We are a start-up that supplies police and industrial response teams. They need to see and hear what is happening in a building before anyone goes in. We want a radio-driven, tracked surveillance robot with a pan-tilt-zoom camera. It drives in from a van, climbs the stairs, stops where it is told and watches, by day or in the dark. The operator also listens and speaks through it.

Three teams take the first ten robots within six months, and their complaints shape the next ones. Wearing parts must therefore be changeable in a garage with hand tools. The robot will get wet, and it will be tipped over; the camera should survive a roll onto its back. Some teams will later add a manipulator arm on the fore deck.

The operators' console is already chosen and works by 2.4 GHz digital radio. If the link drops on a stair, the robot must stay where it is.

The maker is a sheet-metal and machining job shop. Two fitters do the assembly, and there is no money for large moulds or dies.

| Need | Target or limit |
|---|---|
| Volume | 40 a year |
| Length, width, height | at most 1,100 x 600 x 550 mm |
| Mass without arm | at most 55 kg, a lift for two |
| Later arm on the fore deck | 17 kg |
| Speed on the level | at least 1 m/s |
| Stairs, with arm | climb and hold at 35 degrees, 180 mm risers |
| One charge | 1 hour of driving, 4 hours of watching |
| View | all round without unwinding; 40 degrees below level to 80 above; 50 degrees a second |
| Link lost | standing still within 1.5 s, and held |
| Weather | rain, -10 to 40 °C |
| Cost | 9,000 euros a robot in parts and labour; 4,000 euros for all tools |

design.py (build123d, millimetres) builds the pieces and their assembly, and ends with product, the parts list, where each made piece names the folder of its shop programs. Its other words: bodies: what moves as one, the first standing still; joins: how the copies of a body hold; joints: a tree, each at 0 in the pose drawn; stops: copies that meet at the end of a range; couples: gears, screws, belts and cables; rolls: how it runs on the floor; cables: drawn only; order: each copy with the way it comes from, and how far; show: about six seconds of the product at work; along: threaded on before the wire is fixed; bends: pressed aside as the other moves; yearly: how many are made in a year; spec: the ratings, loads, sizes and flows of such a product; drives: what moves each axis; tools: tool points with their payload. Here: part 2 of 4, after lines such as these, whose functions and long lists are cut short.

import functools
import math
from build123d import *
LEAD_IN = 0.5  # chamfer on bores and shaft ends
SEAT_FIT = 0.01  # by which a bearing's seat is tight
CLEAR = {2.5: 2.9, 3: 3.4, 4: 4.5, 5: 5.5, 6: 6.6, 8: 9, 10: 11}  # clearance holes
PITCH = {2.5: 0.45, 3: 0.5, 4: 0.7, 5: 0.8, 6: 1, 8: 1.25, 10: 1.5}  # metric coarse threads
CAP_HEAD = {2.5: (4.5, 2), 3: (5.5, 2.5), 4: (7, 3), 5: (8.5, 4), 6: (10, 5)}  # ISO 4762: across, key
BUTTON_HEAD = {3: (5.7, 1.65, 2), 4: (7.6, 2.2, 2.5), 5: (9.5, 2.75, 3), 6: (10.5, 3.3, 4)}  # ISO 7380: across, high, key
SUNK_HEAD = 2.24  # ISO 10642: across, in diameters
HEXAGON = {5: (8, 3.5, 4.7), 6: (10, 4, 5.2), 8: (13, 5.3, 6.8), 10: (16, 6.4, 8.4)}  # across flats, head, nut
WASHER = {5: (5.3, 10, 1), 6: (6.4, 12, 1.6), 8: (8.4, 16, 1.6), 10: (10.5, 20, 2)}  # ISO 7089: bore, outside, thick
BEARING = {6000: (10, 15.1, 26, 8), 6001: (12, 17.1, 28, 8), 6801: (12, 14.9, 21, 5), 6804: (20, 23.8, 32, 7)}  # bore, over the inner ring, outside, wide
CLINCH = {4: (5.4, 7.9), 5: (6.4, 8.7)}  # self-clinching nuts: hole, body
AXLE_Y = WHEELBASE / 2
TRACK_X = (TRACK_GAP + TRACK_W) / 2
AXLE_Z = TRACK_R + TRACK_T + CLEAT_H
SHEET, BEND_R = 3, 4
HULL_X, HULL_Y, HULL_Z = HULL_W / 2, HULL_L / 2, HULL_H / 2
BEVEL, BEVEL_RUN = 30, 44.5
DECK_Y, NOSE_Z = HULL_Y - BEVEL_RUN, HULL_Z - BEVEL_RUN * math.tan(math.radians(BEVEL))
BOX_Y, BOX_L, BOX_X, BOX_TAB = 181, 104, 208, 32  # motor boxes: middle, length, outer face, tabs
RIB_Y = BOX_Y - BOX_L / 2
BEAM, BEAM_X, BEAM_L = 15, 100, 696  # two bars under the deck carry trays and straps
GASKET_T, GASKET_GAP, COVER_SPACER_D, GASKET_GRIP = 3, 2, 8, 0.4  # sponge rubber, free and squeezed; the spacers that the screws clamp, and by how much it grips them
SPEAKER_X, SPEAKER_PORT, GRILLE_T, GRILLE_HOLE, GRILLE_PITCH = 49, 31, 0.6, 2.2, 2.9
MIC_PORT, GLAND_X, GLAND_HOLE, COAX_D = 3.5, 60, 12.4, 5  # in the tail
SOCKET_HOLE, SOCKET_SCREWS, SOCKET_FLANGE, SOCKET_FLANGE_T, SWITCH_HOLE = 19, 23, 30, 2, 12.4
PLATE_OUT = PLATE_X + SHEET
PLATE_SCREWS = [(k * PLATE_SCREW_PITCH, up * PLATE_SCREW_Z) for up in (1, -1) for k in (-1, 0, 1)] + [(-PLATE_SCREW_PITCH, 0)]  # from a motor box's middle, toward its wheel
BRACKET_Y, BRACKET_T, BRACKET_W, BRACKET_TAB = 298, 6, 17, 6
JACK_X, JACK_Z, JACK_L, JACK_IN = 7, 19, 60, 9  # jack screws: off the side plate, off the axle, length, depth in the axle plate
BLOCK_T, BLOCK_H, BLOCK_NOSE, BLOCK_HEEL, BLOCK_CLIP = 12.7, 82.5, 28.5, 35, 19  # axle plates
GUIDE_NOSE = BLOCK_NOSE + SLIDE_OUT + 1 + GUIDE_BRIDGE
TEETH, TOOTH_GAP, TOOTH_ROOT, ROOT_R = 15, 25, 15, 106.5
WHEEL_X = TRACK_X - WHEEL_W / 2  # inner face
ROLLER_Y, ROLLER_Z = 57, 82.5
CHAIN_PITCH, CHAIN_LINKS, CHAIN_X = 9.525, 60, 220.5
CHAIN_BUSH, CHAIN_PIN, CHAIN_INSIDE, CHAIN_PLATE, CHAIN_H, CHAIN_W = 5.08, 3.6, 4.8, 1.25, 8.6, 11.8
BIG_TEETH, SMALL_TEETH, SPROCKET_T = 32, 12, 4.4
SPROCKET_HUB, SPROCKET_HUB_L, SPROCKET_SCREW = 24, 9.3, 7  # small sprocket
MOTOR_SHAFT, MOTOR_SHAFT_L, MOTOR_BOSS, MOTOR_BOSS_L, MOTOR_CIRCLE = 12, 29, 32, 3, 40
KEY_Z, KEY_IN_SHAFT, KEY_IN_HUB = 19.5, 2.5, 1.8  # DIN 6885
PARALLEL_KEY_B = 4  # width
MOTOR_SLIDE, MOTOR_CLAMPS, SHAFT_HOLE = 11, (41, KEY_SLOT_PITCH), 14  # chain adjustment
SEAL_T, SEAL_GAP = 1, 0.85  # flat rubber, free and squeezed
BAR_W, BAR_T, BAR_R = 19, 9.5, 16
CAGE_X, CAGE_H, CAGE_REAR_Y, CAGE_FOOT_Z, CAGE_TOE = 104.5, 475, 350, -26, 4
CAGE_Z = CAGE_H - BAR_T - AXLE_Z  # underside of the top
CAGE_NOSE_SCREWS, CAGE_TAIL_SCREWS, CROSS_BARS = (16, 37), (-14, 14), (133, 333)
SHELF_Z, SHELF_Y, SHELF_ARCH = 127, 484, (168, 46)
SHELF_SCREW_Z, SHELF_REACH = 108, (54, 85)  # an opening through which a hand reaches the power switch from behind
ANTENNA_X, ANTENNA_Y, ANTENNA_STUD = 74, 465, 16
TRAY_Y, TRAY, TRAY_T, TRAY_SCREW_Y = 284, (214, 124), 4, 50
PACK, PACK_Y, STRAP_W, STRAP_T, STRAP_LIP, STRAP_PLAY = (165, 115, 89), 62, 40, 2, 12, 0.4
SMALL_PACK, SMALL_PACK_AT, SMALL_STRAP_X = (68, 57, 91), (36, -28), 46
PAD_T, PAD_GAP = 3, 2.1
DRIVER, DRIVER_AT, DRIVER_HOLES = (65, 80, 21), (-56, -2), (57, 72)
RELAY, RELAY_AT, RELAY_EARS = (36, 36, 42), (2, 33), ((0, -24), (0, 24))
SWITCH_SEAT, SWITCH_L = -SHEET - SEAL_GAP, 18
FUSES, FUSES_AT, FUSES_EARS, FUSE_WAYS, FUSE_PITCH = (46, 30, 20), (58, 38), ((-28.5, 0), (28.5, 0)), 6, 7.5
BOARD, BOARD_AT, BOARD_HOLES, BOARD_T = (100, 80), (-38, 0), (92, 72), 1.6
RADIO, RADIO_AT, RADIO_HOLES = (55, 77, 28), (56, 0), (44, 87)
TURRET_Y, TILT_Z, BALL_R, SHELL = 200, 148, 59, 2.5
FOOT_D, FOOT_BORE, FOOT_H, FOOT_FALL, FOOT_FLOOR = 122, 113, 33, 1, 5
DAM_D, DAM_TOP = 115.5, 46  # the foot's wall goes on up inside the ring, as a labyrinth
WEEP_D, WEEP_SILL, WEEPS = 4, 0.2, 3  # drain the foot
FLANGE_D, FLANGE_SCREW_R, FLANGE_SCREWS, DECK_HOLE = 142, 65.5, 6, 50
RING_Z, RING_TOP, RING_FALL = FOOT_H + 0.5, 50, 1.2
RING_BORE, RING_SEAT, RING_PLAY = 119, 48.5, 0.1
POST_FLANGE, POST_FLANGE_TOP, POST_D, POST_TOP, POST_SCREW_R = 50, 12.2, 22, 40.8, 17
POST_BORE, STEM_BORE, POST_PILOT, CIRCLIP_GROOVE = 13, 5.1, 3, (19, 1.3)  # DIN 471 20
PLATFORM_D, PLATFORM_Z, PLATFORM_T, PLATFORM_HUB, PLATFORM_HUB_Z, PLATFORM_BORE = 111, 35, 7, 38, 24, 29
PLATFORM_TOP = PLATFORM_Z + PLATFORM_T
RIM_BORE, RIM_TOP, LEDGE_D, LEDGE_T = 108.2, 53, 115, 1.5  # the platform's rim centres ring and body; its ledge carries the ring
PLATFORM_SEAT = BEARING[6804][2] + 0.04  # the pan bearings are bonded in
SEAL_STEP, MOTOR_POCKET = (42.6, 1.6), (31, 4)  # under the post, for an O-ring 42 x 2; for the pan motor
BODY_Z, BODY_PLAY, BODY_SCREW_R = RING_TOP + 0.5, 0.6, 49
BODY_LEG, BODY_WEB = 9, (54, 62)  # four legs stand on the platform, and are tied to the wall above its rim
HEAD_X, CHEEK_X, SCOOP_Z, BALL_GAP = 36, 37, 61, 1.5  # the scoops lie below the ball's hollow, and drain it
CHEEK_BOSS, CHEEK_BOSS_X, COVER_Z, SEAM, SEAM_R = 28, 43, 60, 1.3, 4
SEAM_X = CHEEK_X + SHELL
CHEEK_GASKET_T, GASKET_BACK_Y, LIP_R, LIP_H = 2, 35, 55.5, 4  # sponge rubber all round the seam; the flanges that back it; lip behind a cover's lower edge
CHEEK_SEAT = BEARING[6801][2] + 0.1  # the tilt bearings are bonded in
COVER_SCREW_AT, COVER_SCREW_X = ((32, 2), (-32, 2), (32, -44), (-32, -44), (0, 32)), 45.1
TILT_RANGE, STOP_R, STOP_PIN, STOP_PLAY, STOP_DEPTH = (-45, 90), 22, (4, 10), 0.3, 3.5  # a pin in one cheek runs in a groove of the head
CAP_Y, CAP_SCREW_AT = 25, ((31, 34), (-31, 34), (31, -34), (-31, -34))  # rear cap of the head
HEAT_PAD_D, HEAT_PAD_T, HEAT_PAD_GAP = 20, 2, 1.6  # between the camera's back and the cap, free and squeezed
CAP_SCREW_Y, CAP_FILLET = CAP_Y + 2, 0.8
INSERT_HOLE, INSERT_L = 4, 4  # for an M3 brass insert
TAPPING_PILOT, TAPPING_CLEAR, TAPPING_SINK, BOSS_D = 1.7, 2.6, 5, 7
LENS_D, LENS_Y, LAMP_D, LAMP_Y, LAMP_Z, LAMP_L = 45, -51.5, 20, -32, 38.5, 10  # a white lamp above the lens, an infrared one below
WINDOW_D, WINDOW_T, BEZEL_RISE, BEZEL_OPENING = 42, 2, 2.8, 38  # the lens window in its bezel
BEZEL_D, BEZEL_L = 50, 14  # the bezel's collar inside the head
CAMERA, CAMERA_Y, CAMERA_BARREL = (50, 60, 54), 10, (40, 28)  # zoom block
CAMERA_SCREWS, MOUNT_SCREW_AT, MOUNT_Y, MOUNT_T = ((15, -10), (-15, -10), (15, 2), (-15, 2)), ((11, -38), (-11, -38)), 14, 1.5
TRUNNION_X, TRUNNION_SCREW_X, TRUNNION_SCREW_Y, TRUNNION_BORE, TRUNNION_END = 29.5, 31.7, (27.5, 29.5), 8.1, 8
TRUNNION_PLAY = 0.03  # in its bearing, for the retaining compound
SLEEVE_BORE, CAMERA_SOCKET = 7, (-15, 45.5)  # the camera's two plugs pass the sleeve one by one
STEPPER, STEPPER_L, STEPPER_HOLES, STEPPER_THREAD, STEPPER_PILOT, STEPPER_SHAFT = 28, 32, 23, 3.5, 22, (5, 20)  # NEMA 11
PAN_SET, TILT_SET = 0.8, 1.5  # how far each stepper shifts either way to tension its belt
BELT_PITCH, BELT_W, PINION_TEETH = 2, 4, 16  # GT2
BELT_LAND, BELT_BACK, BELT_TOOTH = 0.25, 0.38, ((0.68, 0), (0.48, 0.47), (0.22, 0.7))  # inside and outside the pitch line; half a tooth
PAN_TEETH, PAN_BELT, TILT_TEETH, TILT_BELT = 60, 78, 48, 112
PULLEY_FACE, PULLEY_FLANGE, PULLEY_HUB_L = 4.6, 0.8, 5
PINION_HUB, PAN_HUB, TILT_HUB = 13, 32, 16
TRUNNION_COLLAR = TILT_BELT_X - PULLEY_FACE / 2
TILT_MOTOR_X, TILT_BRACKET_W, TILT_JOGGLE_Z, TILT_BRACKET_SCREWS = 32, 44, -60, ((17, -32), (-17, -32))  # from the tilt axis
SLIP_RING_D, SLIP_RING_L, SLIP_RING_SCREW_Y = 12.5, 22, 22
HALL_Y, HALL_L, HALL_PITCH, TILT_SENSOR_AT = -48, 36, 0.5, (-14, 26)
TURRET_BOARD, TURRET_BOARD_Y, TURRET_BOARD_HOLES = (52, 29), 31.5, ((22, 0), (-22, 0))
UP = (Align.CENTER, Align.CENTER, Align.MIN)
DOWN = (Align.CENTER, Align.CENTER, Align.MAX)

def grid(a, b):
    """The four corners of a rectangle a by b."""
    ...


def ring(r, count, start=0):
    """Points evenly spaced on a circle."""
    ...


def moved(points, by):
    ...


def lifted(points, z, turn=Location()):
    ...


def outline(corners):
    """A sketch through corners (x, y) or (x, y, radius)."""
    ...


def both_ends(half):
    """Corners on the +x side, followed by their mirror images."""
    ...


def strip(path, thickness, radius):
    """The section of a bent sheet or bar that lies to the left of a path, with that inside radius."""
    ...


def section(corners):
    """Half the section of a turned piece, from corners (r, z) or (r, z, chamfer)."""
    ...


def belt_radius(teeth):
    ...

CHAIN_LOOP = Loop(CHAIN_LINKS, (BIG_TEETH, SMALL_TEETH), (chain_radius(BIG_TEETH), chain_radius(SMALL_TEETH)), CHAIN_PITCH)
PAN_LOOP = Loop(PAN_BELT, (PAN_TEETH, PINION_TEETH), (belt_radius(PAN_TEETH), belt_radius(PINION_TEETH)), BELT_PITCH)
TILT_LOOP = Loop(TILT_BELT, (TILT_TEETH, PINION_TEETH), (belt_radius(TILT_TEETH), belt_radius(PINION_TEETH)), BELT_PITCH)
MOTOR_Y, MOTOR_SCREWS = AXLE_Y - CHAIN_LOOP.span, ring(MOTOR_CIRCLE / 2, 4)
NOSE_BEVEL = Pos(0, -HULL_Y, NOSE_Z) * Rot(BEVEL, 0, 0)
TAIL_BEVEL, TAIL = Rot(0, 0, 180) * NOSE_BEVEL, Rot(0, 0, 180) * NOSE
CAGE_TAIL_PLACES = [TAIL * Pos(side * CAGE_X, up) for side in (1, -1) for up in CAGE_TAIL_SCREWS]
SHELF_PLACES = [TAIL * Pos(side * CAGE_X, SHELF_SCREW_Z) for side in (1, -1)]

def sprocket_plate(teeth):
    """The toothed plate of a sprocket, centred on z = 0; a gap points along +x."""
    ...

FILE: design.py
def make_motor_sprocket():
    with BuildPart() as sprocket:
        add(sprocket_plate(SMALL_TEETH))
        with Locations((0, 0, -SPROCKET_T / 2)):
            Cylinder(SPROCKET_HUB / 2, SPROCKET_HUB_L, align=DOWN)
        Hole(MOTOR_SHAFT / 2)
        Box(MOTOR_SHAFT / 2 + KEY_IN_HUB, PARALLEL_KEY_B + 0.03, 2 * SPROCKET_HUB, align=(Align.MIN, Align.CENTER, Align.CENTER), mode=Mode.SUBTRACT)
        with Locations(Pos(0, 0, -SPROCKET_SCREW) * Rot(0, 90, 0)):
            Cylinder(4 / 2, SPROCKET_HUB, align=UP, mode=Mode.SUBTRACT)  # M4, onto the key
    return sprocket.part


def make_chain():
    """Round the wheel's sprocket at the origin and the motor's along +x."""
    pins = [CHAIN_LOOP.at(k).position for k in range(CHAIN_LINKS)]
    links = [Location((a + b) / 2, (0, 0, math.degrees(math.atan2(b.Y - a.Y, b.X - a.X)))) for a, b in zip(pins, pins[1:] + pins[:1])]
    with BuildPart() as chain:
        for row, start in ((links[::2], CHAIN_INSIDE / 2), (links[1::2], CHAIN_INSIDE / 2 + CHAIN_PLATE + 0.1)):
            with BuildSketch(Plane.XY.offset(start), Plane.XY.offset(-start - CHAIN_PLATE)):
                with Locations(*row):
                    SlotCenterToCenter(CHAIN_PITCH, CHAIN_H)
            extrude(amount=CHAIN_PLATE)
        with Locations(*pins):
            Cylinder(CHAIN_BUSH / 2, CHAIN_INSIDE + CHAIN_PLATE)
            Cylinder(CHAIN_PIN / 2, CHAIN_W)
    return chain.part


# ---------------------------------------------------------------- cage and antennas

def cage_path():
    """The underside of a rail: up the nose's bevel, over the turret and down the tail."""
    lean = math.radians(BEVEL)
    return [(CAGE_TOE * math.cos(lean) - HULL_Y, NOSE_Z + CAGE_TOE * math.sin(lean)), ((CAGE_Z - NOSE_Z) / math.tan(lean) - HULL_Y, CAGE_Z), (CAGE_REAR_Y, CAGE_Z),
            (HULL_Y, CAGE_Z - (HULL_Y - CAGE_REAR_Y)), (HULL_Y, CAGE_FOOT_Z)]


def make_cage_rail():
    with BuildPart() as rail:
        extrude(Plane.YZ * strip(cage_path(), BAR_T, BAR_R), amount=BAR_W / 2, both=True)
        with Locations(*[NOSE_BEVEL * Pos(0, along) for along in CAGE_NOSE_SCREWS], *[TAIL * Pos(0, up) for up in CAGE_TAIL_SCREWS]):
            Hole(CLEAR[5] / 2, BAR_T + 1)
        with Locations(TAIL * Pos(0, SHELF_SCREW_Z)):
            Hole(5 / 2, BAR_T + 1)  # M5
    return rail.part


def make_cross_bar():
    with BuildPart() as bar:
        Box(2 * CAGE_X - BAR_W, BAR_W, BAR_T, align=UP)
    return bar.part


def make_antenna_shelf():
    """Shares the cage's tail screws, and is screwed to the rails under its fold."""
    back, half, (wide, high) = HULL_Y + BAR_T, SHELF_ARCH[0] / 2, SHELF_REACH
    arch = [(half, CAGE_FOOT_Z), (half, SHELF_ARCH[1], 12), (wide - half, SHELF_ARCH[1], 12), (wide - half, high, 12), (-half, high, 12), (-half, CAGE_FOOT_Z)]
    with BuildPart() as shelf:
        extrude(Plane.YZ * strip([(SHELF_Y, SHELF_Z), (back, SHELF_Z), (back, CAGE_FOOT_Z)], SHEET, BEND_R), amount=CAGE_X + BAR_W / 2, both=True)
        extrude(TAIL * Pos(0, 0, BAR_T) * outline(arch), amount=SHEET, mode=Mode.SUBTRACT)  # the antenna leads pass here
        with Locations(*[place * Pos(0, 0, BAR_T) for place in CAGE_TAIL_PLACES + SHELF_PLACES]):
            Hole(CLEAR[5] / 2, SHEET + 1)
        with Locations((ANTENNA_X, ANTENNA_Y, SHELF_Z), (-ANTENNA_X, ANTENNA_Y, SHELF_Z)):
            Hole(ANTENNA_STUD / 2 + 0.2, SHEET + 1)
    return shelf.part


def make_antenna():
    with BuildPart() as antenna:
        revolve(Plane.XZ * outline([(0, -18), (ANTENNA_STUD / 2, -18), (ANTENNA_STUD / 2, 0), (18, 0), (18, 6), (17, 8), (15, 58, 4), (0, 58)]))
    return antenna.part


def make_antenna_nut():
    return hexagon(19, 4, ANTENNA_STUD)


# ---------------------------------------------------------------- trays, packs and electrics

def tray(tapped):
    with BuildPart() as plate:
        with BuildSketch():
            RectangleRounded(*TRAY, 6)
            with Locations(*grid(2 * BEAM_X, 2 * TRAY_SCREW_Y)):
                Circle(CLEAR[5] / 2, mode=Mode.SUBTRACT)
            for d, points in tapped.items():
                with Locations(*points):
                    Circle(d / 2, mode=Mode.SUBTRACT)
        extrude(amount=-TRAY_T)
    return plate.part


DRIVER_SCREWS = moved(grid(*DRIVER_HOLES), DRIVER_AT)
FRONT_SCREWS = moved(RELAY_EARS, RELAY_AT) + moved(FUSES_EARS, FUSES_AT) + moved([(SMALL_STRAP_X, 0), (-SMALL_STRAP_X, 0)], SMALL_PACK_AT)
BOARD_SCREWS, RADIO_SCREWS = moved(grid(*BOARD_HOLES), BOARD_AT), moved(grid(*RADIO_HOLES), RADIO_AT)


def make_power_tray():
    return tray({3: DRIVER_SCREWS, 4: FRONT_SCREWS})


def make_radio_tray():
    return tray({3: BOARD_SCREWS + RADIO_SCREWS})


def hat_strap(size, height, screw_x, screw):
    """Its feet lie on z = 0; it presses a pack into its pad, and two lips keep it from sliding."""
    half = [(screw_x + 7, 0), ((size[0] + STRAP_PLAY) / 2, 0), ((size[0] + STRAP_PLAY) / 2, height)]
    lip = [((size[1] + STRAP_PLAY) / 2, height - STRAP_LIP), ((size[1] + STRAP_PLAY) / 2, height)]
    with BuildPart() as strap:
        extrude(Plane.XZ * strip(both_ends(half)[::-1], STRAP_T, STRAP_T), amount=STRAP_W / 2, both=True)
        extrude(Plane.YZ * strip(both_ends(lip)[::-1], STRAP_T, STRAP_T), amount=STRAP_W / 2, both=True)
        with Locations((screw_x, 0), (-screw_x, 0)):
            Hole(CLEAR[screw] / 2)
    return strap.part


def make_pack_strap():
    return hat_strap(PACK, PAD_GAP + PACK[2] - BEAM, BEAM_X, 5)


def make_control_pack_strap():
    return hat_strap(SMALL_PACK, PAD_GAP + SMALL_PACK[2], SMALL_STRAP_X, 4)


def pad(pack):
    with BuildPart() as foam:
        with BuildSketch():
            RectangleRounded(pack[0] - 6, pack[1] - 6, 5)
        extrude(amount=PAD_T)
    return foam.part


def make_pack_pad():
    return pad(PACK)


def make_control_pack_pad():
    return pad(SMALL_PACK)


def pack(size, socket):
    with BuildPart() as case:
        Box(*size, align=UP)
        fillet(case.edges(), 3)
        with Locations(socket):
            Box(8, 16, 9)  # keyed socket
    return case.part


PACK_SOCKET, SMALL_PACK_SOCKET = Pos(-PACK[0] / 2 - 2, -38, 58), Pos(0, SMALL_PACK[1] / 2, 35) * Rot(0, 0, -90)


def make_drive_pack():
    return pack(PACK, PACK_SOCKET)


def make_control_pack():
    return pack(SMALL_PACK, SMALL_PACK_SOCKET)


def make_motor_driver():
    """Two channels, on a finned base, with screw terminals for supply and motors."""
    wide, long, high = DRIVER
    with BuildPart() as driver:
        Box(wide, long, 4, align=UP)
        with Locations((0, 0, 4)):
            Box(wide - 16, long - 4, 4, align=UP)
        with Locations((0, -4, 4)):
            with GridLocations(0, 5, 1, 9):
                Box(wide, 2, high - 4, align=UP)  # fins
        with Locations((0, long / 2 - 8, 8)):
            Box(wide - 18, 12, high - 8, align=UP)  # terminals
        with Locations((0, 7 - long / 2, 8)):
            Box(20, 8, 9, align=UP)  # signal plug
        with Locations(*grid(*DRIVER_HOLES)):
            Hole(CLEAR[3] / 2)
    return driver.part


def make_relay():
    """A sealed contactor that is rated to break direct current."""
    wide, long, high = RELAY
    with BuildPart() as relay:
        Box(wide, long, high - 6, align=UP)
        fillet(relay.edges().filter_by(Axis.Z), 4)
        Box(wide - 8, long - 8, high, align=UP)  # shrouded terminals and the coil's plug
        with Locations(*RELAY_EARS):
            Box(14, 12, 2, align=UP)
            Hole(CLEAR[4] / 2)
    return relay.part


def make_fuse_block():
    with BuildPart() as block:
        Box(2 * FUSES_EARS[1][0] + 12, FUSES[1], 2, align=UP)
        Box(*FUSES, align=UP)
        with Locations((0, 0, FUSES[2])):
            with GridLocations(FUSE_PITCH, 0, FUSE_WAYS, 1):
                Box(5, 19, 7, align=UP)  # a blade fuse for each of the three packs, the charger, the precharge and the brakes
        with Locations(*FUSES_EARS):
            Hole(CLEAR[4] / 2)
    return block.part


def make_radio():
    wide, long, high = RADIO
    with BuildPart() as radio:
        Box(wide, long, high, align=UP)
        chamfer(radio.edges().filter_by(Axis.Y).group_by(Axis.Z)[-1], 2)
        Box(wide, RADIO_HOLES[1] + 9, 2, align=UP)
        with Locations(*[Pos(side * 12, long / 2, 18) * Rot(-90, 0, 0) for side in (1, -1)]):
            Cylinder(3.2, 8, align=UP)  # SMA sockets
        with Locations((0, -long / 2, 16)):
            Box(30, 4, 13)  # Ethernet and supply sockets
        with Locations(*grid(*RADIO_HOLES)):
            Hole(CLEAR[3] / 2)
    return radio.part


def board(size, holes):
    with BuildPart() as bare:
        with BuildSketch():
            RectangleRounded(*size, 2)
            with Locations(*holes):
                Circle(3.2 / 2, mode=Mode.SUBTRACT)
        extrude(amount=BOARD_T)
    return bare.part


def make_control_board():
    return board(BOARD, grid(*BOARD_HOLES))


def make_turret_board():
    return board(TURRET_BOARD, TURRET_BOARD_HOLES)


def make_speaker():
    """Its waterproof diaphragm closes the port in the nose."""
    with BuildPart() as speaker:
        revolve(section([(0, -0.5), (15, -0.5), (16, 0), (20, 0), (20, -3), (11, -6), (11, -10, 0.5), (0, -10)]))
    return speaker.part


def make_speaker_grille():
    """A perforated cup that lines the port; z = 0 is the nose's inner face."""
    r = SPEAKER_PORT / 2 - 0.05
    holes = [place for place in HexLocations(GRILLE_PITCH / 2, 13, 13) if place.position.length < r - GRILLE_T - GRILLE_HOLE * 0.7]
    with BuildPart() as grille:
        revolve(section([(0, 0), (r, 0), (r, SHEET), (r - GRILLE_T, SHEET), (r - GRILLE_T, GRILLE_T), (0, GRILLE_T)]))
        with Locations(*holes):
            Hole(GRILLE_HOLE / 2)
    return grille.part


def make_microphone():
    with BuildPart() as capsule:
        Cylinder(9.7 / 2, 4.5, align=DOWN)
    return capsule.part


def socket_flange():
    with BuildSketch() as flange:
        RectangleRounded(SOCKET_FLANGE, SOCKET_FLANGE, 3)
        with Locations(*grid(SOCKET_SCREWS, SOCKET_SCREWS)):
            Circle(CLEAR[3] / 2, mode=Mode.SUBTRACT)
    return flange.sketch


def make_charge_socket():
    """z = 0 is the top of its boss; its flange stands on the gasket."""
    with BuildPart() as socket:
        extrude(Plane.XY.offset(SEAL_GAP) * socket_flange(), amount=SOCKET_FLANGE_T)
        revolve(section([(0, -12), (9, -12, 1), (9, 1), (9.5, 1), (9.5, 7), (11.5, 7, 0.5), (11.5, 16, 1), (0, 16)]))  # with its cap on
    return socket.part


def make_socket_gasket():
    with BuildPart() as gasket:
        extrude(socket_flange(), amount=SEAL_T)
        Hole(SOCKET_HOLE / 2)
    return gasket.part


def make_power_switch():
    with BuildPart() as switch:
        with Locations((0, 0, SWITCH_SEAT)):
            Box(28, 16, SWITCH_L, align=DOWN)
            Cylinder(12 / 2, 11, align=UP)
        Cylinder(2, 22, align=UP)
    return switch.part


def make_switch_seal():
    return tube(12, 16, SWITCH_SEAT, SWITCH_SEAT + SEAL_T)  # on the bushing, behind the hull's face


def make_switch_boot():
    with BuildPart() as boot:
        add(hexagon(16, 5, 12))
        add(tube(13, 15, -0.25, 0))  # sealing rib, pressed onto the deck
        revolve(Plane.XZ * outline([(6, 5), (7.5, 5), (7.5, 10, 2), (3.5, 14), (3.5, 24, 2), (0, 24), (0, 22.2), (2.1, 22.2), (2.1, 9), (6, 9)]))
    return boot.part


def make_gland():
    """As tightened on its lead, with the sealing ring under its hexagon"""
    with BuildPart() as gland:
        add(hexagon(15, 5, COAX_D))
        with Locations((0, 0, 6)):
            add(hexagon(15, 7, COAX_D))
        revolve(Plane.XZ * outline([(COAX_D / 2, -8), (12 / 2, -8), (12 / 2, 12), (7, 12), (7, 21, 4), (COAX_D / 2, 21)]))
    return gland.part


def make_gland_nut():
    return hexagon(18, 5, 12)


# ---------------------------------------------------------------- turret

def make_turret_gasket():
    with BuildPart() as gasket:
        with BuildSketch():
            Circle(FLANGE_D / 2)
            Circle(FOOT_BORE / 2, mode=Mode.SUBTRACT)
            with PolarLocations(FLANGE_SCREW_R, FLANGE_SCREWS):
                Circle(CLEAR[4] / 2, mode=Mode.SUBTRACT)
        extrude(amount=SEAL_T)
    return gasket.part


WEEP_PLACES = [Rot(0, 0, 90 + 360 * k / WEEPS) * Pos(FOOT_D / 2, 0, FOOT_FLOOR + WEEP_SILL + WEEP_D / 2) * Rot(0, 90, 0) for k in range(WEEPS)]


def make_turret_foot():
    """Its dam stands inside the turning ring and touches nothing; what spray gets over it leaves by the weep holes."""
    with BuildPart() as foot:
        revolve(section([(POST_D / 2, SEAL_GAP, LEAD_IN), (FLANGE_D / 2, SEAL_GAP, 0.3), (FLANGE_D / 2, FOOT_FLOOR, LEAD_IN), (FOOT_D / 2, FOOT_FLOOR), (FOOT_D / 2, FOOT_H - FOOT_FALL), (DAM_D / 2, FOOT_H),
                         (DAM_D / 2, DAM_TOP, 0.3), (FOOT_BORE / 2, DAM_TOP, 0.3), (FOOT_BORE / 2, FOOT_FLOOR), (POST_D / 2, FOOT_FLOOR, LEAD_IN)]))
        with Locations(*ring(FLANGE_SCREW_R, FLANGE_SCREWS), *ring(POST_SCREW_R, 3)):
            Hole(CLEAR[4] / 2)
        with Locations(*WEEP_PLACES):
            Hole(WEEP_D / 2, FOOT_D - FOOT_BORE)
    return foot.part


def make_turret_ring():
    """Bonded onto the platform's rim, it turns with the body and hangs over the foot's dam like an umbrella."""
    seat = (PLATFORM_D + RING_PLAY) / 2
    with BuildPart() as band:
        revolve(section([(RING_BORE / 2, RING_Z, 0.3), (FOOT_D / 2, RING_Z, 0.3), (FOOT_D / 2, RING_TOP - RING_FALL), (BALL_R, RING_TOP), (seat, RING_TOP, 0.3), (seat, RING_SEAT, 0.3), (RING_BORE / 2, RING_SEAT)]))
    return band.part


PAN_BEARING_TOP = PLATFORM_HUB_Z + 2 * BEARING[6804][3]
SLIP_RING_END = PLATFORM_TOP + STRAP_T - SLIP_RING_L


def make_pan_post():
    """Carries the pan bearings and the fixed pulley; the slip ring hangs in its bore, and an O-ring under its flange keeps the hull dry"""
    seat, low, (groove, wide) = (BEARING[6804][0] + SEAT_FIT) / 2, FOOT_FLOOR - POST_PILOT, CIRCLIP_GROOVE
    with BuildPart() as post:
        revolve(section([(STEM_BORE / 2, low, 0.3), (POST_D / 2 - 0.02, low, LEAD_IN), (POST_D / 2 - 0.02, FOOT_FLOOR), (SEAL_STEP[0] / 2, FOOT_FLOOR, 0.3), (SEAL_STEP[0] / 2, FOOT_FLOOR + SEAL_STEP[1]),
                         (POST_FLANGE / 2, FOOT_FLOOR + SEAL_STEP[1], 0.3), (POST_FLANGE / 2, POST_FLANGE_TOP, 0.3), (POST_D / 2 - 0.02, POST_FLANGE_TOP),
                         (POST_D / 2 - 0.02, PLATFORM_HUB_Z, 0.3), (seat, PLATFORM_HUB_Z), (seat, PAN_BEARING_TOP), (groove / 2, PAN_BEARING_TOP), (groove / 2, PAN_BEARING_TOP + wide), (seat, PAN_BEARING_TOP + wide),
                         (seat, POST_TOP, 0.3), (POST_BORE / 2, POST_TOP, LEAD_IN), (POST_BORE / 2, SLIP_RING_END - 1), (STEM_BORE / 2, SLIP_RING_END - 1)]))
        with PolarLocations(POST_SCREW_R, 3):
            Hole(4 / 2)  # M4
    return post.part


PAN_MOTOR_AT = (-PAN_LOOP.span, 0)
PAN_MOTOR_SCREWS = moved(grid(STEPPER_HOLES, STEPPER_HOLES), PAN_MOTOR_AT)
BODY_SCREWS = ring(BODY_SCREW_R, 4, 45)
SLIP_RING_SCREWS = [(0, SLIP_RING_SCREW_Y), (0, -SLIP_RING_SCREW_Y)]
TURRET_BOARD_SCREWS = moved(TURRET_BOARD_HOLES, (0, TURRET_BOARD_Y))


def make_pan_platform():
    """A cup that turns on two sealed 6804 bearings and shuts the body from below; the pan stepper slides in its pocket, and is bedded in silicone"""
    seat, rim, ledge = PLATFORM_SEAT / 2, PLATFORM_D / 2, RING_SEAT - LEDGE_T
    with BuildPart() as platform:
        revolve(section([(seat, PLATFORM_HUB_Z, LEAD_IN), (PLATFORM_HUB / 2, PLATFORM_HUB_Z, LEAD_IN), (PLATFORM_HUB / 2, PLATFORM_Z), (rim, PLATFORM_Z, LEAD_IN), (rim, ledge), (LEDGE_D / 2, ledge, 0.3),
                         (LEDGE_D / 2, RING_SEAT, 0.3), (rim, RING_SEAT), (rim, RIM_TOP, LEAD_IN), (RIM_BORE / 2, RIM_TOP, 0.3), (RIM_BORE / 2, PLATFORM_TOP),
                         (PLATFORM_BORE / 2, PLATFORM_TOP, 0.3), (PLATFORM_BORE / 2, PAN_BEARING_TOP), (seat, PAN_BEARING_TOP)]))
        with BuildSketch(Plane.XY.offset(PLATFORM_TOP)):
            with Locations(PAN_MOTOR_AT):
                RectangleRounded(MOTOR_POCKET[0], MOTOR_POCKET[0], 5)
        extrude(amount=-MOTOR_POCKET[1], mode=Mode.SUBTRACT)
        with BuildSketch(Plane.XY.offset(PLATFORM_Z)):
            with Locations(*PAN_MOTOR_SCREWS):
                SlotCenterToCenter(2 * PAN_SET, 3)
        extrude(amount=PLATFORM_T, mode=Mode.SUBTRACT)
        holes = [(STEPPER_PILOT + 2 * PAN_SET, [PAN_MOTOR_AT]), (CLEAR[3], BODY_SCREWS), (3, [*SLIP_RING_SCREWS, *TURRET_BOARD_SCREWS]), (5, [(0, HALL_Y)])]  # M3, M5 x 0.5
        for d, points in holes:
            with Locations(*points):
                Hole(d / 2)
    return platform.part


def make_tilt_bracket():
    """Hangs the tilt stepper on the cheek, about the tilt axis. Its slots lie under the cover, where the belt is tensioned"""
    motor, outer, inner = -TILT_LOOP.span, CHEEK_BOSS_X + STRAP_T, TILT_MOTOR_X + STRAP_T
    path = [(inner, motor - STEPPER / 2 - 2), (inner, TILT_JOGGLE_Z), (outer, TILT_JOGGLE_Z + outer - inner), (outer, TILT_BRACKET_SCREWS[0][1] + TILT_SET + 6)]
    with BuildPart() as bracket:
        extrude(Plane.XZ * strip(path, STRAP_T, STRAP_T), amount=TILT_BRACKET_W / 2, both=True)
        with BuildSketch(Plane.YZ):
            with Locations(*TILT_BRACKET_SCREWS):
                SlotCenterToCenter(2 * TILT_SET, CLEAR[3], rotation=90)
            with Locations((0, motor)):
                Circle(STEPPER_PILOT / 2 + 0.2)
                with GridLocations(STEPPER_HOLES, STEPPER_HOLES, 2, 2):
                    Circle(CLEAR[2.5] / 2)
        extrude(amount=outer, mode=Mode.SUBTRACT)
    return bracket.part


def capsule(r, low):
    """The turret's outer form about the tilt axis: a cylinder from `low`, under a half ball."""
    with BuildPart() as form:
        with BuildSketch(Plane.YZ):
            with BuildLine():
                Polyline((0, r), (0, low), (r, low), (r, 0))
                RadiusArc((r, 0), (0, r), -r)
            make_face()
        revolve()
    return form.part


def saddle(more):
    """The room between the cheeks, grown by `more`: the ball's hollow, and a scoop before and behind it."""
    half = CHEEK_X + more
    with BuildPart() as room:
        Sphere(BALL_R + BALL_GAP + more, rotation=(0, 90, 0))
        Box(2 * half, 4 * BALL_R, 4 * BALL_R, mode=Mode.INTERSECT)
        with BuildSketch(Plane.XZ):
            with Locations((0, CHEEK_X - SCOOP_Z + BALL_R)):
                SlotCenterToCenter(2 * BALL_R, 2 * half, rotation=90)
        extrude(amount=2 * BALL_R, both=True)
    return room.part


CHEEK_FACES = [Rot(0, 0, turn) * Plane.YZ.offset(CHEEK_BOSS_X).location for turn in (0, 180)]


def cover_room(seam):
    """Where the cover on the +x side lies, less a seam."""
    x, z = SEAM_X + seam, seam - COVER_Z
    with BuildPart() as room:
        extrude(Plane.XZ * outline([(x, z, SEAM_R - seam), (2 * BALL_R, z), (2 * BALL_R, 2 * BALL_R), (x, 2 * BALL_R)]), amount=2 * BALL_R, both=True)
    return room.part


def make_turret_body():
    """The yoke, about the tilt axis: two cheeks on a skirt that slips over the platform's rim."""
    low, step, rim, pilot = PLATFORM_TOP - TILT_Z, BODY_Z - TILT_Z, RIM_TOP - TILT_Z, (PLATFORM_D + BODY_PLAY) / 2
    web_low, web_high = (z - TILT_Z for z in BODY_WEB)
    with BuildPart(mode=Mode.PRIVATE) as room:
        revolve(section([(0, step), (pilot + LEAD_IN, step), (pilot, step + LEAD_IN), (pilot, rim + SHELL), (BALL_R - SHELL, rim + 2 * SHELL), (BALL_R - SHELL, 0), (0, 0)]))
        add(saddle(SHELL), mode=Mode.SUBTRACT)
        with Locations(*lifted(grid(2 * CHEEK_X + BALL_R, 2 * GASKET_BACK_Y + BALL_R), -COVER_Z - SHELL)):
            Box(BALL_R, BALL_R, 2 * BALL_R, align=UP, mode=Mode.SUBTRACT)  # flanges behind the gaskets
    with BuildPart() as body:
        add(capsule(BALL_R, step))
        add(room.part, mode=Mode.SUBTRACT)
        with PolarLocations(0, 2):
            add(cover_room(0), mode=Mode.SUBTRACT)
        revolve(section([(LIP_R - 2, -COVER_Z - SHELL), (BALL_R - 1, -COVER_Z - 2 * SHELL), (BALL_R - 1, -COVER_Z), (LIP_R, -COVER_Z), (LIP_R, LIP_H - COVER_Z), (LIP_R - 2, LIP_H - COVER_Z)]))
        with Locations(*CHEEK_FACES):
            Cylinder(CHEEK_BOSS / 2, CHEEK_BOSS_X - CHEEK_X - 1, align=DOWN)
            with Locations(*COVER_SCREW_AT):
                Cylinder(BOSS_D / 2, CHEEK_BOSS_X / 2, align=DOWN)
        with Locations(CHEEK_FACES[0]):
            with Locations(*TILT_BRACKET_SCREWS, (0, STOP_R)):
                Cylinder(INSERT_HOLE, CHEEK_BOSS_X / 2, align=DOWN)
        add(saddle(0), mode=Mode.SUBTRACT)
        with Locations(CHEEK_FACES[0]):
            with Locations(*TILT_BRACKET_SCREWS):
                Hole(INSERT_HOLE / 2, INSERT_L + 0.7)
            with Locations((0, STOP_R)):
                Hole(STOP_PIN[0] / 2 + 0.05, CHEEK_BOSS_X - CHEEK_X + 1)
        with Locations(*CHEEK_FACES):
            CounterBoreHole(9, CHEEK_SEAT / 2, BEARING[6801][3], CHEEK_BOSS_X - CHEEK_X + 1)
            with Locations(*COVER_SCREW_AT):
                Hole(TAPPING_PILOT / 2, 5)
        with BuildSketch(Plane.XY.offset(web_low)):
            with PolarLocations(BODY_SCREW_R, 4, 45):
                Rectangle(BALL_R - SHELL / 2 - BODY_SCREW_R, BODY_LEG - 1, align=(Align.MIN, Align.CENTER))
        extrude(amount=web_high - web_low)
        with Locations(*lifted(BODY_SCREWS, low)):
            Cylinder(BODY_LEG / 2, web_high - low, align=UP)
            Hole(INSERT_HOLE / 2, 7)
    return body.part


def make_turret_cover():
    """Closes a cheek, over the tilt belt or the head's cable."""
    with BuildPart() as cover:
        add(capsule(BALL_R, -COVER_Z))
        add(cover_room(SEAM), mode=Mode.INTERSECT)
        with BuildPart(mode=Mode.SUBTRACT):
            add(capsule(BALL_R - SHELL, -COVER_Z))
            with BuildSketch(Plane.YZ.offset(CHEEK_BOSS_X)):
                with Locations(*COVER_SCREW_AT):
                    Circle(BOSS_D / 2 + 0.5)
            extrude(amount=BALL_R, mode=Mode.SUBTRACT)
        with Locations(*[Plane.YZ.location * Pos(y, z, BALL_R) for y, z in COVER_SCREW_AT]):
            CounterBoreHole(TAPPING_CLEAR / 2, TAPPING_SINK / 2, BALL_R - COVER_SCREW_X, BALL_R - CHEEK_BOSS_X)
    return cover.part


def seam_y(r, turn):
    """Half the width of a cover's rim on the radius r, `turn` degrees round the seam's lower corner."""
    return math.sqrt(r ** 2 - (SEAM_X + SEAM_R - (SEAM_R - SEAM) * math.cos(math.radians(turn))) ** 2)

def make_cheek_gasket():
    """One closed frame under a cover's whole rim: an arch on the cheek, folded at both feet into a sill on the ledge"""
    fold_x, fold_z, edges = SEAM_X + SEAM_R, SEAM_R - COVER_Z, ((BALL_R, Mode.ADD), (BALL_R - SHELL, Mode.SUBTRACT))
    with BuildPart() as gasket:
        with BuildSketch(Plane.YZ.offset(SEAM_X)):
            for r, mode in edges:
                with Locations((0, fold_z)):
                    SlotCenterToCenter(-2 * fold_z, 2 * seam_y(r, 0), rotation=90, mode=mode)
            with Locations((0, fold_z)):
                Rectangle(2 * BALL_R, 3 * BALL_R, align=(Align.CENTER, Align.MIN), mode=Mode.INTERSECT)
        extrude(amount=CHEEK_GASKET_T)
        for side in (1, -1):
            for turn in range(0, 91, 15):
                outer, inner = (side * seam_y(r, turn) for r, _ in edges)
                with BuildSketch(Pos(fold_x, (outer + inner) / 2, fold_z) * Rot(0, -turn, 0) * Pos(CHEEK_GASKET_T / 2 - SEAM_R, 0)):
                    Rectangle(CHEEK_GASKET_T, abs(outer - inner))
            loft()
        with BuildSketch(Plane.XY.offset(-COVER_Z)):
            for r, mode in edges:
                Circle(r, mode=mode)
            with Locations((fold_x, 0)):
                Rectangle(BALL_R, 2 * BALL_R, align=(Align.MIN, Align.CENTER), mode=Mode.INTERSECT)
        extrude(amount=CHEEK_GASKET_T)
    return gasket.part


def ball(wall):
    """The head's form, less a wall."""
    with BuildPart() as form:
        Sphere(BALL_R - wall, rotation=(0, 90, 0))
        Box(2 * (HEAD_X - wall), 3 * BALL_R, 3 * BALL_R, mode=Mode.INTERSECT)
    return form.part


def facing_back(x, y, z):
    return Pos(x, y, z) * Rot(-90, 0, 0)


TRUNNION_SCREW_AT = ((TRUNNION_SCREW_X, 0), (-TRUNNION_SCREW_X, 0))


def stop_groove(more):
    """In the head's +x side, grown by `more`; its ends meet the pin at the ends of the tilt."""
    short = math.degrees(STOP_PLAY / STOP_R)
    with BuildSketch(Plane.YZ.offset(HEAD_X)) as groove:
        with BuildLine(mode=Mode.PRIVATE):
            arc = CenterArc((0, 0), STOP_R, 90 + TILT_RANGE[0] + short, TILT_RANGE[1] - TILT_RANGE[0] - 2 * short)
        SlotArc(arc, STOP_PIN[0] + 2 * (STOP_PLAY + more))
    return groove.sketch


def make_head_shell():
    """The tilting ball, cast in aluminium on a printed pattern, with seats for the lens bezel and both lamps; it is open at the back."""
    with BuildPart(mode=Mode.PRIVATE) as room:
        add(ball(SHELL))
        bosses = [(BEZEL_D, [(0, LENS_Y + SHELL, 0)]), (LAMP_D + 2 * SHELL, [(0, LAMP_Y + LAMP_L + 1.5, z) for z in (LAMP_Z, -LAMP_Z)]),
                  (BOSS_D, [(x, CAP_Y, z) for x, z in CAP_SCREW_AT + TRUNNION_SCREW_AT]), (BOSS_D, [(x, MOUNT_Y, z) for x, z in MOUNT_SCREW_AT])]
        for d, ends in bosses:
            with Locations(*[facing_back(*end) for end in ends]):
                Cylinder(d / 2, BALL_R + CAP_Y, align=DOWN, mode=Mode.SUBTRACT)
        with Locations((TRUNNION_X + 10, 0, 0), (-TRUNNION_X - 10, 0, 0)):
            Box(20, 20, 20, mode=Mode.SUBTRACT)
        extrude(stop_groove(SHELL), amount=STOP_DEPTH + SHELL, dir=(-1, 0, 0), mode=Mode.SUBTRACT)
    with BuildPart() as head:
        add(ball(0))
        add(room.part, mode=Mode.SUBTRACT)
        split(bisect_by=Plane.XZ.offset(-CAP_Y), keep=Keep.TOP)
        extrude(stop_groove(0), amount=STOP_DEPTH, dir=(-1, 0, 0), mode=Mode.SUBTRACT)
        with Locations(Pos(0, -BALL_R, 0) * Rot(90, 0, 0)):
            Hole(LENS_D / 2, 20)
            with Locations((0, LAMP_Z), (0, -LAMP_Z)):
                CounterBoreHole(5, LAMP_D / 2 + 0.1, BALL_R + LAMP_Y + LAMP_L, BALL_R + LAMP_Y + LAMP_L + 3)
        Cylinder(BEARING[6801][0] / 2 + 0.1, 3 * HEAD_X, rotation=(0, 90, 0), mode=Mode.SUBTRACT)
        with Locations(*[facing_back(x, CAP_Y, z) for x, z in TRUNNION_SCREW_AT]):
            Hole(CLEAR[2.5] / 2, CAP_Y)
        with Locations(*[facing_back(x, CAP_Y, z) for x, z in CAP_SCREW_AT], *[facing_back(x, MOUNT_Y, z) for x, z in MOUNT_SCREW_AT]):
            Cylinder(2.5 / 2, 6, align=DOWN, mode=Mode.SUBTRACT)  # M2.5
            Cylinder((2.5 - PITCH[2.5]) / 2, 7, align=DOWN, mode=Mode.SUBTRACT)
    return head.part


CAMERA_BACK = CAMERA_Y + CAMERA[1] / 2
CAP_HOLES = [(at, CLEAR[2.5], CAP_SCREW_Y) for at in CAP_SCREW_AT] + [(at, CLEAR[2.5], y) for at, y in zip(TRUNNION_SCREW_AT, TRUNNION_SCREW_Y)]  # place, size, and seat of the head


def cast_head_cap():
    with BuildPart() as cap:
        add(ball(0))
        with BuildPart(mode=Mode.SUBTRACT) as room:
            add(ball(SHELL))
            with Locations(*[facing_back(x, -BALL_R, z) for x, z in CAP_SCREW_AT + TRUNNION_SCREW_AT]):
                Cylinder(BOSS_D / 2 + 0.5, 2 * BALL_R, align=UP, mode=Mode.SUBTRACT)
            with Locations(facing_back(0, CAMERA_BACK + HEAT_PAD_GAP, 0)):
                Cylinder(HEAT_PAD_D / 2, BALL_R, align=UP, mode=Mode.SUBTRACT)
            fillet(room.faces().filter_by(GeomType.SPHERE).edges(), CAP_FILLET)
        split(bisect_by=Plane.XZ.offset(-CAP_Y), keep=Keep.BOTTOM)
    return cap.part


def make_head_cap():
    """The back of the ball, in aluminium: a pedestal takes the camera's heat, and the skin gives it to the air"""
    with BuildPart() as cap:
        add(cast_head_cap())
        for (x, z), d, seat in CAP_HOLES:
            with Locations(facing_back(x, BALL_R, z)):
                CounterBoreHole(d / 2, TAPPING_SINK / 2, BALL_R - seat, BALL_R)
    return cap.part


def make_heat_pad():
    with BuildPart() as soft:
        Cylinder(HEAT_PAD_D / 2, HEAT_PAD_T, align=UP)
    return soft.part


def make_camera_mount():
    """Under the zoom block"""
    top = -CAMERA[2] / 2
    with BuildPart() as mount:
        extrude(Plane.YZ * strip([(MOUNT_Y + MOUNT_T, top - 15), (MOUNT_Y + MOUNT_T, top), (-15, top)], MOUNT_T, MOUNT_T), amount=19.5, both=True)
        with Locations(*[(x, y, top) for x, y in CAMERA_SCREWS]):
            Hole(CLEAR[2.5] / 2, MOUNT_T + 1)
        with Locations(*[facing_back(x, MOUNT_Y, z) for x, z in MOUNT_SCREW_AT]):
            Hole(CLEAR[2.5] / 2, MOUNT_T + 1)
    return mount.part


def trunnion(bore, end):
    """Slips by hand through a sealed 6801 bearing, in which it is bonded, into the head, where it is bedded in silicone and locked by a screw; z is the tilt axis"""
    seat = (BEARING[6801][0] - TRUNNION_PLAY) / 2
    with BuildPart() as pin:
        revolve(section([(bore / 2, TRUNNION_X), (seat, TRUNNION_X, LEAD_IN), (seat, CHEEK_BOSS_X), (seat + 1.25, CHEEK_BOSS_X), (seat + 1.25, TRUNNION_COLLAR), *end]))
        with Locations(Pos(seat, 0, TRUNNION_SCREW_X) * Rot(0, 90, 0)):
            Cylinder(2.5 / 2, seat if bore else 2 * seat, align=DOWN, mode=Mode.SUBTRACT)  # M2.5
    return pin.part


def make_drive_trunnion():
    r, tip = TRUNNION_END / 2 - 0.02, TRUNNION_COLLAR + PULLEY_FACE + PULLEY_HUB_L
    return trunnion(0, [(r, TRUNNION_COLLAR), (r, tip, LEAD_IN), (0, tip)])


def make_cable_trunnion():
    return trunnion(TRUNNION_BORE, [(TRUNNION_BORE / 2, TRUNNION_COLLAR, LEAD_IN)])


def make_cable_sleeve():
    """Lines the hollow trunnion"""
    return tube(SLEEVE_BORE, TRUNNION_BORE - 0.1, TRUNNION_X - 0.5, TRUNNION_COLLAR + 0.3)


def make_zoom_camera():
    with BuildPart() as camera:
        with Locations((0, CAMERA_Y, 0)):
            Box(*CAMERA)
        chamfer(camera.edges().filter_by(Axis.Y), 3)
        with Locations(Pos(0, CAMERA_Y - CAMERA[1] / 2, 0) * Rot(90, 0, 0)):
            Cylinder(CAMERA_BARREL[0] / 2, CAMERA_BARREL[1], align=UP)
            with Locations((0, 0, CAMERA_BARREL[1])):
                CounterBoreHole(10, 16, 1.5, 4)  # the front lens lies back in its hood
        with Locations((CAMERA_SOCKET[0], CAMERA_BACK + 4, 0)):
            Box(6, 8, 16)  # two keyed sockets of 4 ways
        with Locations(*[(x, y, -CAMERA[2] / 2) for x, y in CAMERA_SCREWS]):
            Hole(2.5 / 2, 5)  # M2.5
    return camera.part


def make_lens_bezel():
    """Frames the window, which lies on z = 0. It goes in from behind, and its collar bears on the seat in the head."""
    nose, bore, pocket, back = LENS_D / 2 - 0.1, CAMERA_BARREL[0] / 2 + 0.5, WINDOW_D / 2 + 0.1, -SHELL - BEZEL_L
    with BuildPart() as bezel:
        revolve(section([(bore, back, LEAD_IN), (BEZEL_D / 2, back, LEAD_IN), (BEZEL_D / 2, -SHELL, 0.3), (nose, -SHELL), (nose, BEZEL_RISE, 0.3), (pocket, BEZEL_RISE, 0.3), (pocket, 0),
                         (BEZEL_OPENING / 2, 0), (BEZEL_OPENING / 2, -SHELL), (bore, -SHELL)]))
    return bezel.part


def make_lens_window():
    with BuildPart() as glass:
        Cylinder(WINDOW_D / 2, WINDOW_T, align=UP)
    return glass.part


def make_lamp():
    """Three LEDs in a reflector, behind a window."""
    with BuildPart() as lamp:
        revolve(section([(0, -LAMP_L), (LAMP_D / 2, -LAMP_L), (LAMP_D / 2, 0), (LAMP_D / 2 - 1, 0), (LAMP_D / 2 - 2.5, -3), (0, -3)]))
        with Locations((0, 0, -3)):
            with PolarLocations(4, 3, 90):
                Cone(2.8, 1.5, 2.2, align=UP)
    return lamp.part


def make_lamp_window():
    with BuildPart() as glass:
        Cylinder(LAMP_D / 2 - 0.1, 1, align=UP)
    return glass.part


def make_stepper():
    """NEMA 11; its face lies on z = 0"""
    with BuildPart() as motor:
        Box(STEPPER, STEPPER, STEPPER_L, align=DOWN)
        chamfer(motor.edges().filter_by(Axis.Z), 2.5)
        Cylinder(STEPPER_PILOT / 2, 2, align=UP)
        Hole(STEPPER_SHAFT[0] / 2 + 0.1, 5)
        with GridLocations(STEPPER_HOLES, STEPPER_HOLES, 2, 2):
            Hole(2.5 / 2, STEPPER_THREAD)  # M2.5
    return motor.part


def make_stepper_shaft():
    d, length = STEPPER_SHAFT
    with BuildPart() as shaft:
        revolve(section([(0, -4.9), (d / 2, -4.9), (d / 2, length, 0.3), (0, length)]))
    return shaft.part


def pulley_screw_z(flange):
    return PULLEY_FACE / 2 + flange + PULLEY_HUB_L / 2


def pulley(teeth, bore, hub, flange):
    """The belt runs on z = 0; the hub, with its set screw along +x, lies above. Only the motors' pulleys have flanges; the large ones slide into their belts."""
    r = belt_radius(teeth) - BELT_LAND
    with BuildPart() as wheel:
        with BuildSketch():
            Circle(r)
            with PolarLocations(r - 0.1, teeth):
                Circle(0.68, mode=Mode.SUBTRACT)
        extrude(amount=PULLEY_FACE / 2, both=True)
        if flange:
            with Locations((0, 0, PULLEY_FACE / 2), (0, 0, -PULLEY_FACE / 2 - flange)):
                Cylinder(r + 1.6, flange, align=UP)
        with Locations((0, 0, pulley_screw_z(flange))):
            Cylinder(hub / 2, PULLEY_HUB_L)
        Hole(bore / 2)
        with Locations(Pos(0, 0, pulley_screw_z(flange)) * Rot(0, 90, 0)):
            Cylinder(3 / 2, hub, align=UP, mode=Mode.SUBTRACT)  # M3
    return wheel.part


def make_motor_pulley():
    return pulley(PINION_TEETH, STEPPER_SHAFT[0], PINION_HUB, PULLEY_FLANGE)


def make_pan_pulley():
    return pulley(PAN_TEETH, POST_D, PAN_HUB, 0)


def make_tilt_pulley():
    return pulley(TILT_TEETH, TRUNNION_END, TILT_HUB, 0)


def toothed_belt(loop):
    tooth = [(-along, deep) for along, deep in BELT_TOOTH] + list(BELT_TOOTH[::-1])
    inside = [(loop.at(k + along / BELT_PITCH) * Pos(-BELT_LAND - deep, 0)).position for k in range(loop.count) for along, deep in tooth]
    with BuildPart() as belt:
        with BuildSketch():
            add(loop.face(BELT_BACK))
            Polygon(*inside, align=None, mode=Mode.SUBTRACT)
        extrude(amount=BELT_W / 2, both=True)
    return belt.part


def make_pan_belt():
    return toothed_belt(PAN_LOOP)


def make_tilt_belt():
    return toothed_belt(TILT_LOOP)


def make_slip_ring_holder():
    """Bridges the post; the capsule is bonded into it"""
    with BuildPart() as holder:
        with BuildSketch():
            Circle(11)
            SlotCenterToCenter(2 * SLIP_RING_SCREW_Y, 10, rotation=90)
            Circle(SLIP_RING_D / 2 + 0.1, mode=Mode.SUBTRACT)
            with Locations(*SLIP_RING_SCREWS):
                Circle(CLEAR[3] / 2, mode=Mode.SUBTRACT)
        extrude(amount=STRAP_T)
    return holder.part


def make_slip_ring():
    """The capsule; its top lies on z = 0"""
    with BuildPart() as housing:
        Cylinder(SLIP_RING_D / 2, SLIP_RING_L, align=DOWN)
        with Locations((0, 0, -SLIP_RING_L)):
            Hole(STEM_BORE / 2, 12)
    return housing.part


def make_slip_ring_stem():
    with BuildPart() as stem:
        with Locations((0, 0, -PLATFORM_TOP)):
            Cylinder(5 / 2, SLIP_RING_END + 11.9, align=UP)  # its sleeve guards the lead as far as the deck
    return stem.part


def make_pan_sensor():
    """A threaded Hall switch that finds home over a magnet in the foot"""
    with BuildPart() as sensor:
        Cylinder(5 / 2, HALL_L, align=UP)
        chamfer(sensor.edges(), 0.4)
    return sensor.part


def make_tilt_sensor():
    """A flat Hall switch that finds home through the cheek"""
    with BuildPart() as sensor:
        Box(7, 10, 3, align=UP)
    return sensor.part


# ---------------------------------------------------------------- standard parts

def hexagon(flats, height, bore=0):
    corner = flats / math.sqrt(3)
    with BuildPart() as prism:
        with BuildSketch():
            RegularPolygon(corner, 6)
        extrude(amount=height)
        cut = (corner - flats / 2) * 0.8
        revolve(section([(bore / 2, 0), (flats / 2 - 0.05, 0), (corner + 0.05, cut), (corner + 0.05, height - cut), (flats / 2 - 0.05, height), (bore / 2, height)]), mode=Mode.INTERSECT)
    return prism.part


def shank(d, length):
    return [(0, -length), (d / 2, -length, min(0.12 * d, 0.6)), (d / 2, 0)]


def key_socket(top, flats):
    with BuildSketch(Plane.XY.offset(top)) as socket:
        RegularPolygon(flats / 2, 6, major_radius=False)
    return socket.sketch


@functools.cache
def make_cap_screw(d, length):
    head, key = CAP_HEAD[d]
    with BuildPart() as screw:
        revolve(section([*shank(d, length), (head / 2, 0), (head / 2, d, 0.08 * d), (0, d)]))
        extrude(key_socket(d, key), amount=-0.55 * d, mode=Mode.SUBTRACT)
    return screw.part


@functools.cache
def make_button_screw(d, length):
    head, high, key = BUTTON_HEAD[d]
    with BuildPart() as screw:
        with BuildSketch(Plane.XZ):
            with BuildLine():
                Polyline((0.62 * key, high), (0, high), (0, -length), (0.38 * d, -length), (d / 2, 0.12 * d - length), (d / 2, 0), (head / 2, 0), (head / 2, 0.15 * high))
                RadiusArc((head / 2, 0.15 * high), (0.62 * key, high), -0.55 * head)
            make_face()
        revolve()
        extrude(key_socket(high, key), amount=-0.6 * high, mode=Mode.SUBTRACT)
    return screw.part


@functools.cache
def make_sunk_screw(d, length):
    head = SUNK_HEAD * d / 2
    with BuildPart() as screw:
        revolve(section([*shank(d, length)[:2], (d / 2, d / 2 - head), (head, 0), (0, 0)]))
        extrude(key_socket(0, BUTTON_HEAD[d][2]), amount=-0.45 * d, mode=Mode.SUBTRACT)
    return screw.part


@functools.cache
def make_hex_bolt(d, length):
    with BuildPart() as bolt:
        add(hexagon(*HEXAGON[d][:2]))
        revolve(section([*shank(d, length), (0, 0)]))
    return bolt.part


@functools.cache
def make_set_screw(d, length):
    with BuildPart() as screw:
        revolve(section([*shank(d, length), (0, 0)]))
        extrude(key_socket(0, d / 2), amount=-0.5 * d, mode=Mode.SUBTRACT)
    return screw.part


@functools.cache
def make_tapping_screw(length):
    """2.2 mm, pan head."""
    with BuildPart() as screw:
        revolve(Plane.XZ * outline([(0, -length), (0.2, -length), (1.1, 1.8 - length), (1.1, 0), (2.1, 0), (2.1, 1.8, 0.9), (0, 1.8)]))
        with Locations(Pos(0, 0, 1.8), Pos(0, 0, 1.8) * Rot(0, 0, 90)):
            Box(2, 0.5, 1, align=DOWN, mode=Mode.SUBTRACT)
    return screw.part


@functools.cache
def make_nut(d):
    return hexagon(HEXAGON[d][0], HEXAGON[d][2], d)


@functools.cache
def make_lock_nut(d):
    flats, _, high = HEXAGON[d]
    with BuildPart() as nut:
        add(hexagon(flats, high, d))
        revolve(section([(d / 2, high), (0.47 * flats, high), (0.4 * flats, high + 0.3 * d), (d / 2, high + 0.3 * d)]))
    return nut.part


def tube(bore, d, low, high):
    with BuildPart() as part:
        revolve(section([(bore / 2, low), (d / 2, low), (d / 2, high), (bore / 2, high)]))
    return part.part


@functools.cache
def make_washer(d):
    bore, outside, thick = WASHER[d]
    return tube(bore, outside, 0, thick)


@functools.cache
def make_inner_ring(number):
    bore, over, _, wide = BEARING[number]
    return tube(bore, over, 0, wide)


@functools.cache
def make_outer_ring(number):
    """With its balls and seals."""
    _, over, outside, wide = BEARING[number]
    land = (outside - 0.3 * (outside - over)) / 2
    with BuildPart() as race:
        revolve(section([(over / 2 + 0.05, 0.3), (land, 0.3), (land, 0), (outside / 2, 0), (outside / 2, wide), (land, wide), (land, wide - 0.3), (over / 2 + 0.05, wide - 0.3)]))
    return race.part


@functools.cache
def make_clinch_nut(d):
    hole, body = CLINCH[d]
    with BuildPart() as nut:
        revolve(section([(d / 2, -0.9), (hole / 2, -0.9), (hole / 2, 0), (body / 2, 0), (body / 2, 2), (d / 2, 2)]))
    return nut.part


def make_stop_pin():
    d, length = STOP_PIN
    with BuildPart() as pin:
        revolve(section([(0, 0), (d / 2, 0, 0.4), (d / 2, length, 0.4), (0, length)]))
    return pin.part


def make_insert():
    return tube(3, INSERT_HOLE, -INSERT_L, 0)


HEXAGON_STANDOFF_MALE_M = 3  # both threads, major diameter
HEXAGON_STANDOFF_MALE_PITCH = 0.5  # thread pitch
HEXAGON_STANDOFF_MALE_L = 8  # length of the hexagon, the height that it gives
HEXAGON_STANDOFF_MALE_STUD = 6  # stud length
HEXAGON_STANDOFF_MALE_AF = 5.5  # width across flats
HEXAGON_STANDOFF_MALE_DEPTH = 6  # female thread depth


def make_hexagon_standoff_male_standoff():
    up, down = (Align.CENTER, Align.CENTER, Align.MIN), (Align.CENTER, Align.CENTER, Align.MAX)
    with BuildPart() as standoff:
        Cylinder(0.59 * HEXAGON_STANDOFF_MALE_AF, HEXAGON_STANDOFF_MALE_L, align=up)
        chamfer(standoff.edges().filter_by(GeomType.CIRCLE), 0.08 * HEXAGON_STANDOFF_MALE_AF)  # turned ends, which cut the hexagon's corners
        with BuildSketch():
            RegularPolygon(HEXAGON_STANDOFF_MALE_AF / 2, 6, major_radius=False, rotation=30)
        extrude(amount=HEXAGON_STANDOFF_MALE_L, mode=Mode.INTERSECT)
        with Locations((0, 0, HEXAGON_STANDOFF_MALE_L)):
            Cylinder(HEXAGON_STANDOFF_MALE_M / 2, HEXAGON_STANDOFF_MALE_DEPTH, align=down, mode=Mode.SUBTRACT)  # female thread, at its major diameter
        Cylinder(HEXAGON_STANDOFF_MALE_M / 2 - 0.65 * HEXAGON_STANDOFF_MALE_PITCH, 1.5 * HEXAGON_STANDOFF_MALE_PITCH, align=down)  # undercut
        with Locations((0, 0, -1.5 * HEXAGON_STANDOFF_MALE_PITCH)):
            Cylinder(HEXAGON_STANDOFF_MALE_M / 2, HEXAGON_STANDOFF_MALE_STUD - 1.5 * HEXAGON_STANDOFF_MALE_PITCH, align=down)  # stud
        chamfer(standoff.edges().group_by(Axis.Z)[0], 0.6 * HEXAGON_STANDOFF_MALE_PITCH)
    return standoff.part


def make_circlip():
    with BuildPart() as clip:
        with BuildSketch():
            with Locations((-0.4, 0)):
                Circle(11.7)
            with Locations((11.4, 2.8), (11.4, -2.8)):
                Circle(2.2)
                Circle(1, mode=Mode.SUBTRACT)
            Circle(CIRCLIP_GROOVE[0] / 2, mode=Mode.SUBTRACT)
            with Locations((11, 0)):
                Rectangle(8, 1.6, mode=Mode.SUBTRACT)
        extrude(amount=1.2)
    return clip.part


def make_o_ring():
    with BuildPart() as seal:
        Torus(SEAL_STEP[0] / 2 + 1, 1)  # stretched onto its step
    return seal.part


def make_magnet():
    with BuildPart() as magnet:
        Cylinder(6 / 2, 3, align=UP)
    return magnet.part


# ---------------------------------------------------------------- places

FLIP = Rot(180, 0, 0)
HULL = Pos(0, 0, AXLE_Z)
SIDES = [HULL, HULL * Rot(0, 0, 180)]  # left, right
CORNERS = [HULL, HULL * FLIP, HULL * Rot(0, 180, 0), HULL * Rot(0, 0, 180)]  # each with x outward and its wheel toward -y
CORNER_NAMES = ["left front", "left rear", "right front", "right rear"]


def across(x, y=0, z=0):
    """A place whose z points along +x, and whose x along +y."""
    return Pos(x, y, z) * Plane.YZ.location


def each(places, *within):
    """Every place of `within` at each of `places`."""
    return [place * inner for place in places for inner in within]


def set_screw_at(z, top):
    return Pos(top, 0, z) * Rot(0, 90, 0)


def at_axles(x):
    return each(CORNERS, across(x, -AXLE_Y))


def at_motors(x):
    return each(CORNERS, across(x, -MOTOR_Y))


WHEELS = [axle * Rot(0, 0, 180 + 180 / TEETH * (i % 2)) for i, axle in enumerate(at_axles(WHEEL_X))]  # a rear wheel stands half a tooth on
TRACKS = [HULL * across(side * TRACK_X, -AXLE_Y) for side in (1, -1)]
ROLLERS = each(SIDES, *[across(TRACK_X, y, z) for y, z in grid(2 * ROLLER_Y, 2 * ROLLER_Z)])
AXLE_PLATES = at_axles(PLATE_OUT)
JACKS = each(AXLE_PLATES, *[Pos(BLOCK_HEEL, up * JACK_Z, JACK_X) * Rot(0, 90, 0) for up in (1, -1)])
JACK_GAP = AXLE_Y - BLOCK_HEEL - BRACKET_Y - BRACKET_T / 2  # from an axle plate to its bracket
PLATE_SCREW_PLACES = each(CORNERS, *[across(PLATE_OUT, -BOX_Y - y, z) for y, z in PLATE_SCREWS])
COVER = HULL * Pos(0, 0, -HULL_Z - GASKET_GAP)
RIBS = each(SIDES, Pos(0, -RIB_Y) * Rot(90, 0, 0))
DRAW_SCREWS = each(at_axles(HULL_X), Pos(-GUIDE_NOSE, 0, BLOCK_T / 2) * Rot(0, -90, 0))
CLAMP_PLACES = each(at_motors(BOX_X), *lifted(grid(*MOTOR_CLAMPS), 0))
ANTENNAS = [HULL * Pos(side * ANTENNA_X, ANTENNA_Y, SHELF_Z) for side in (1, -1)]
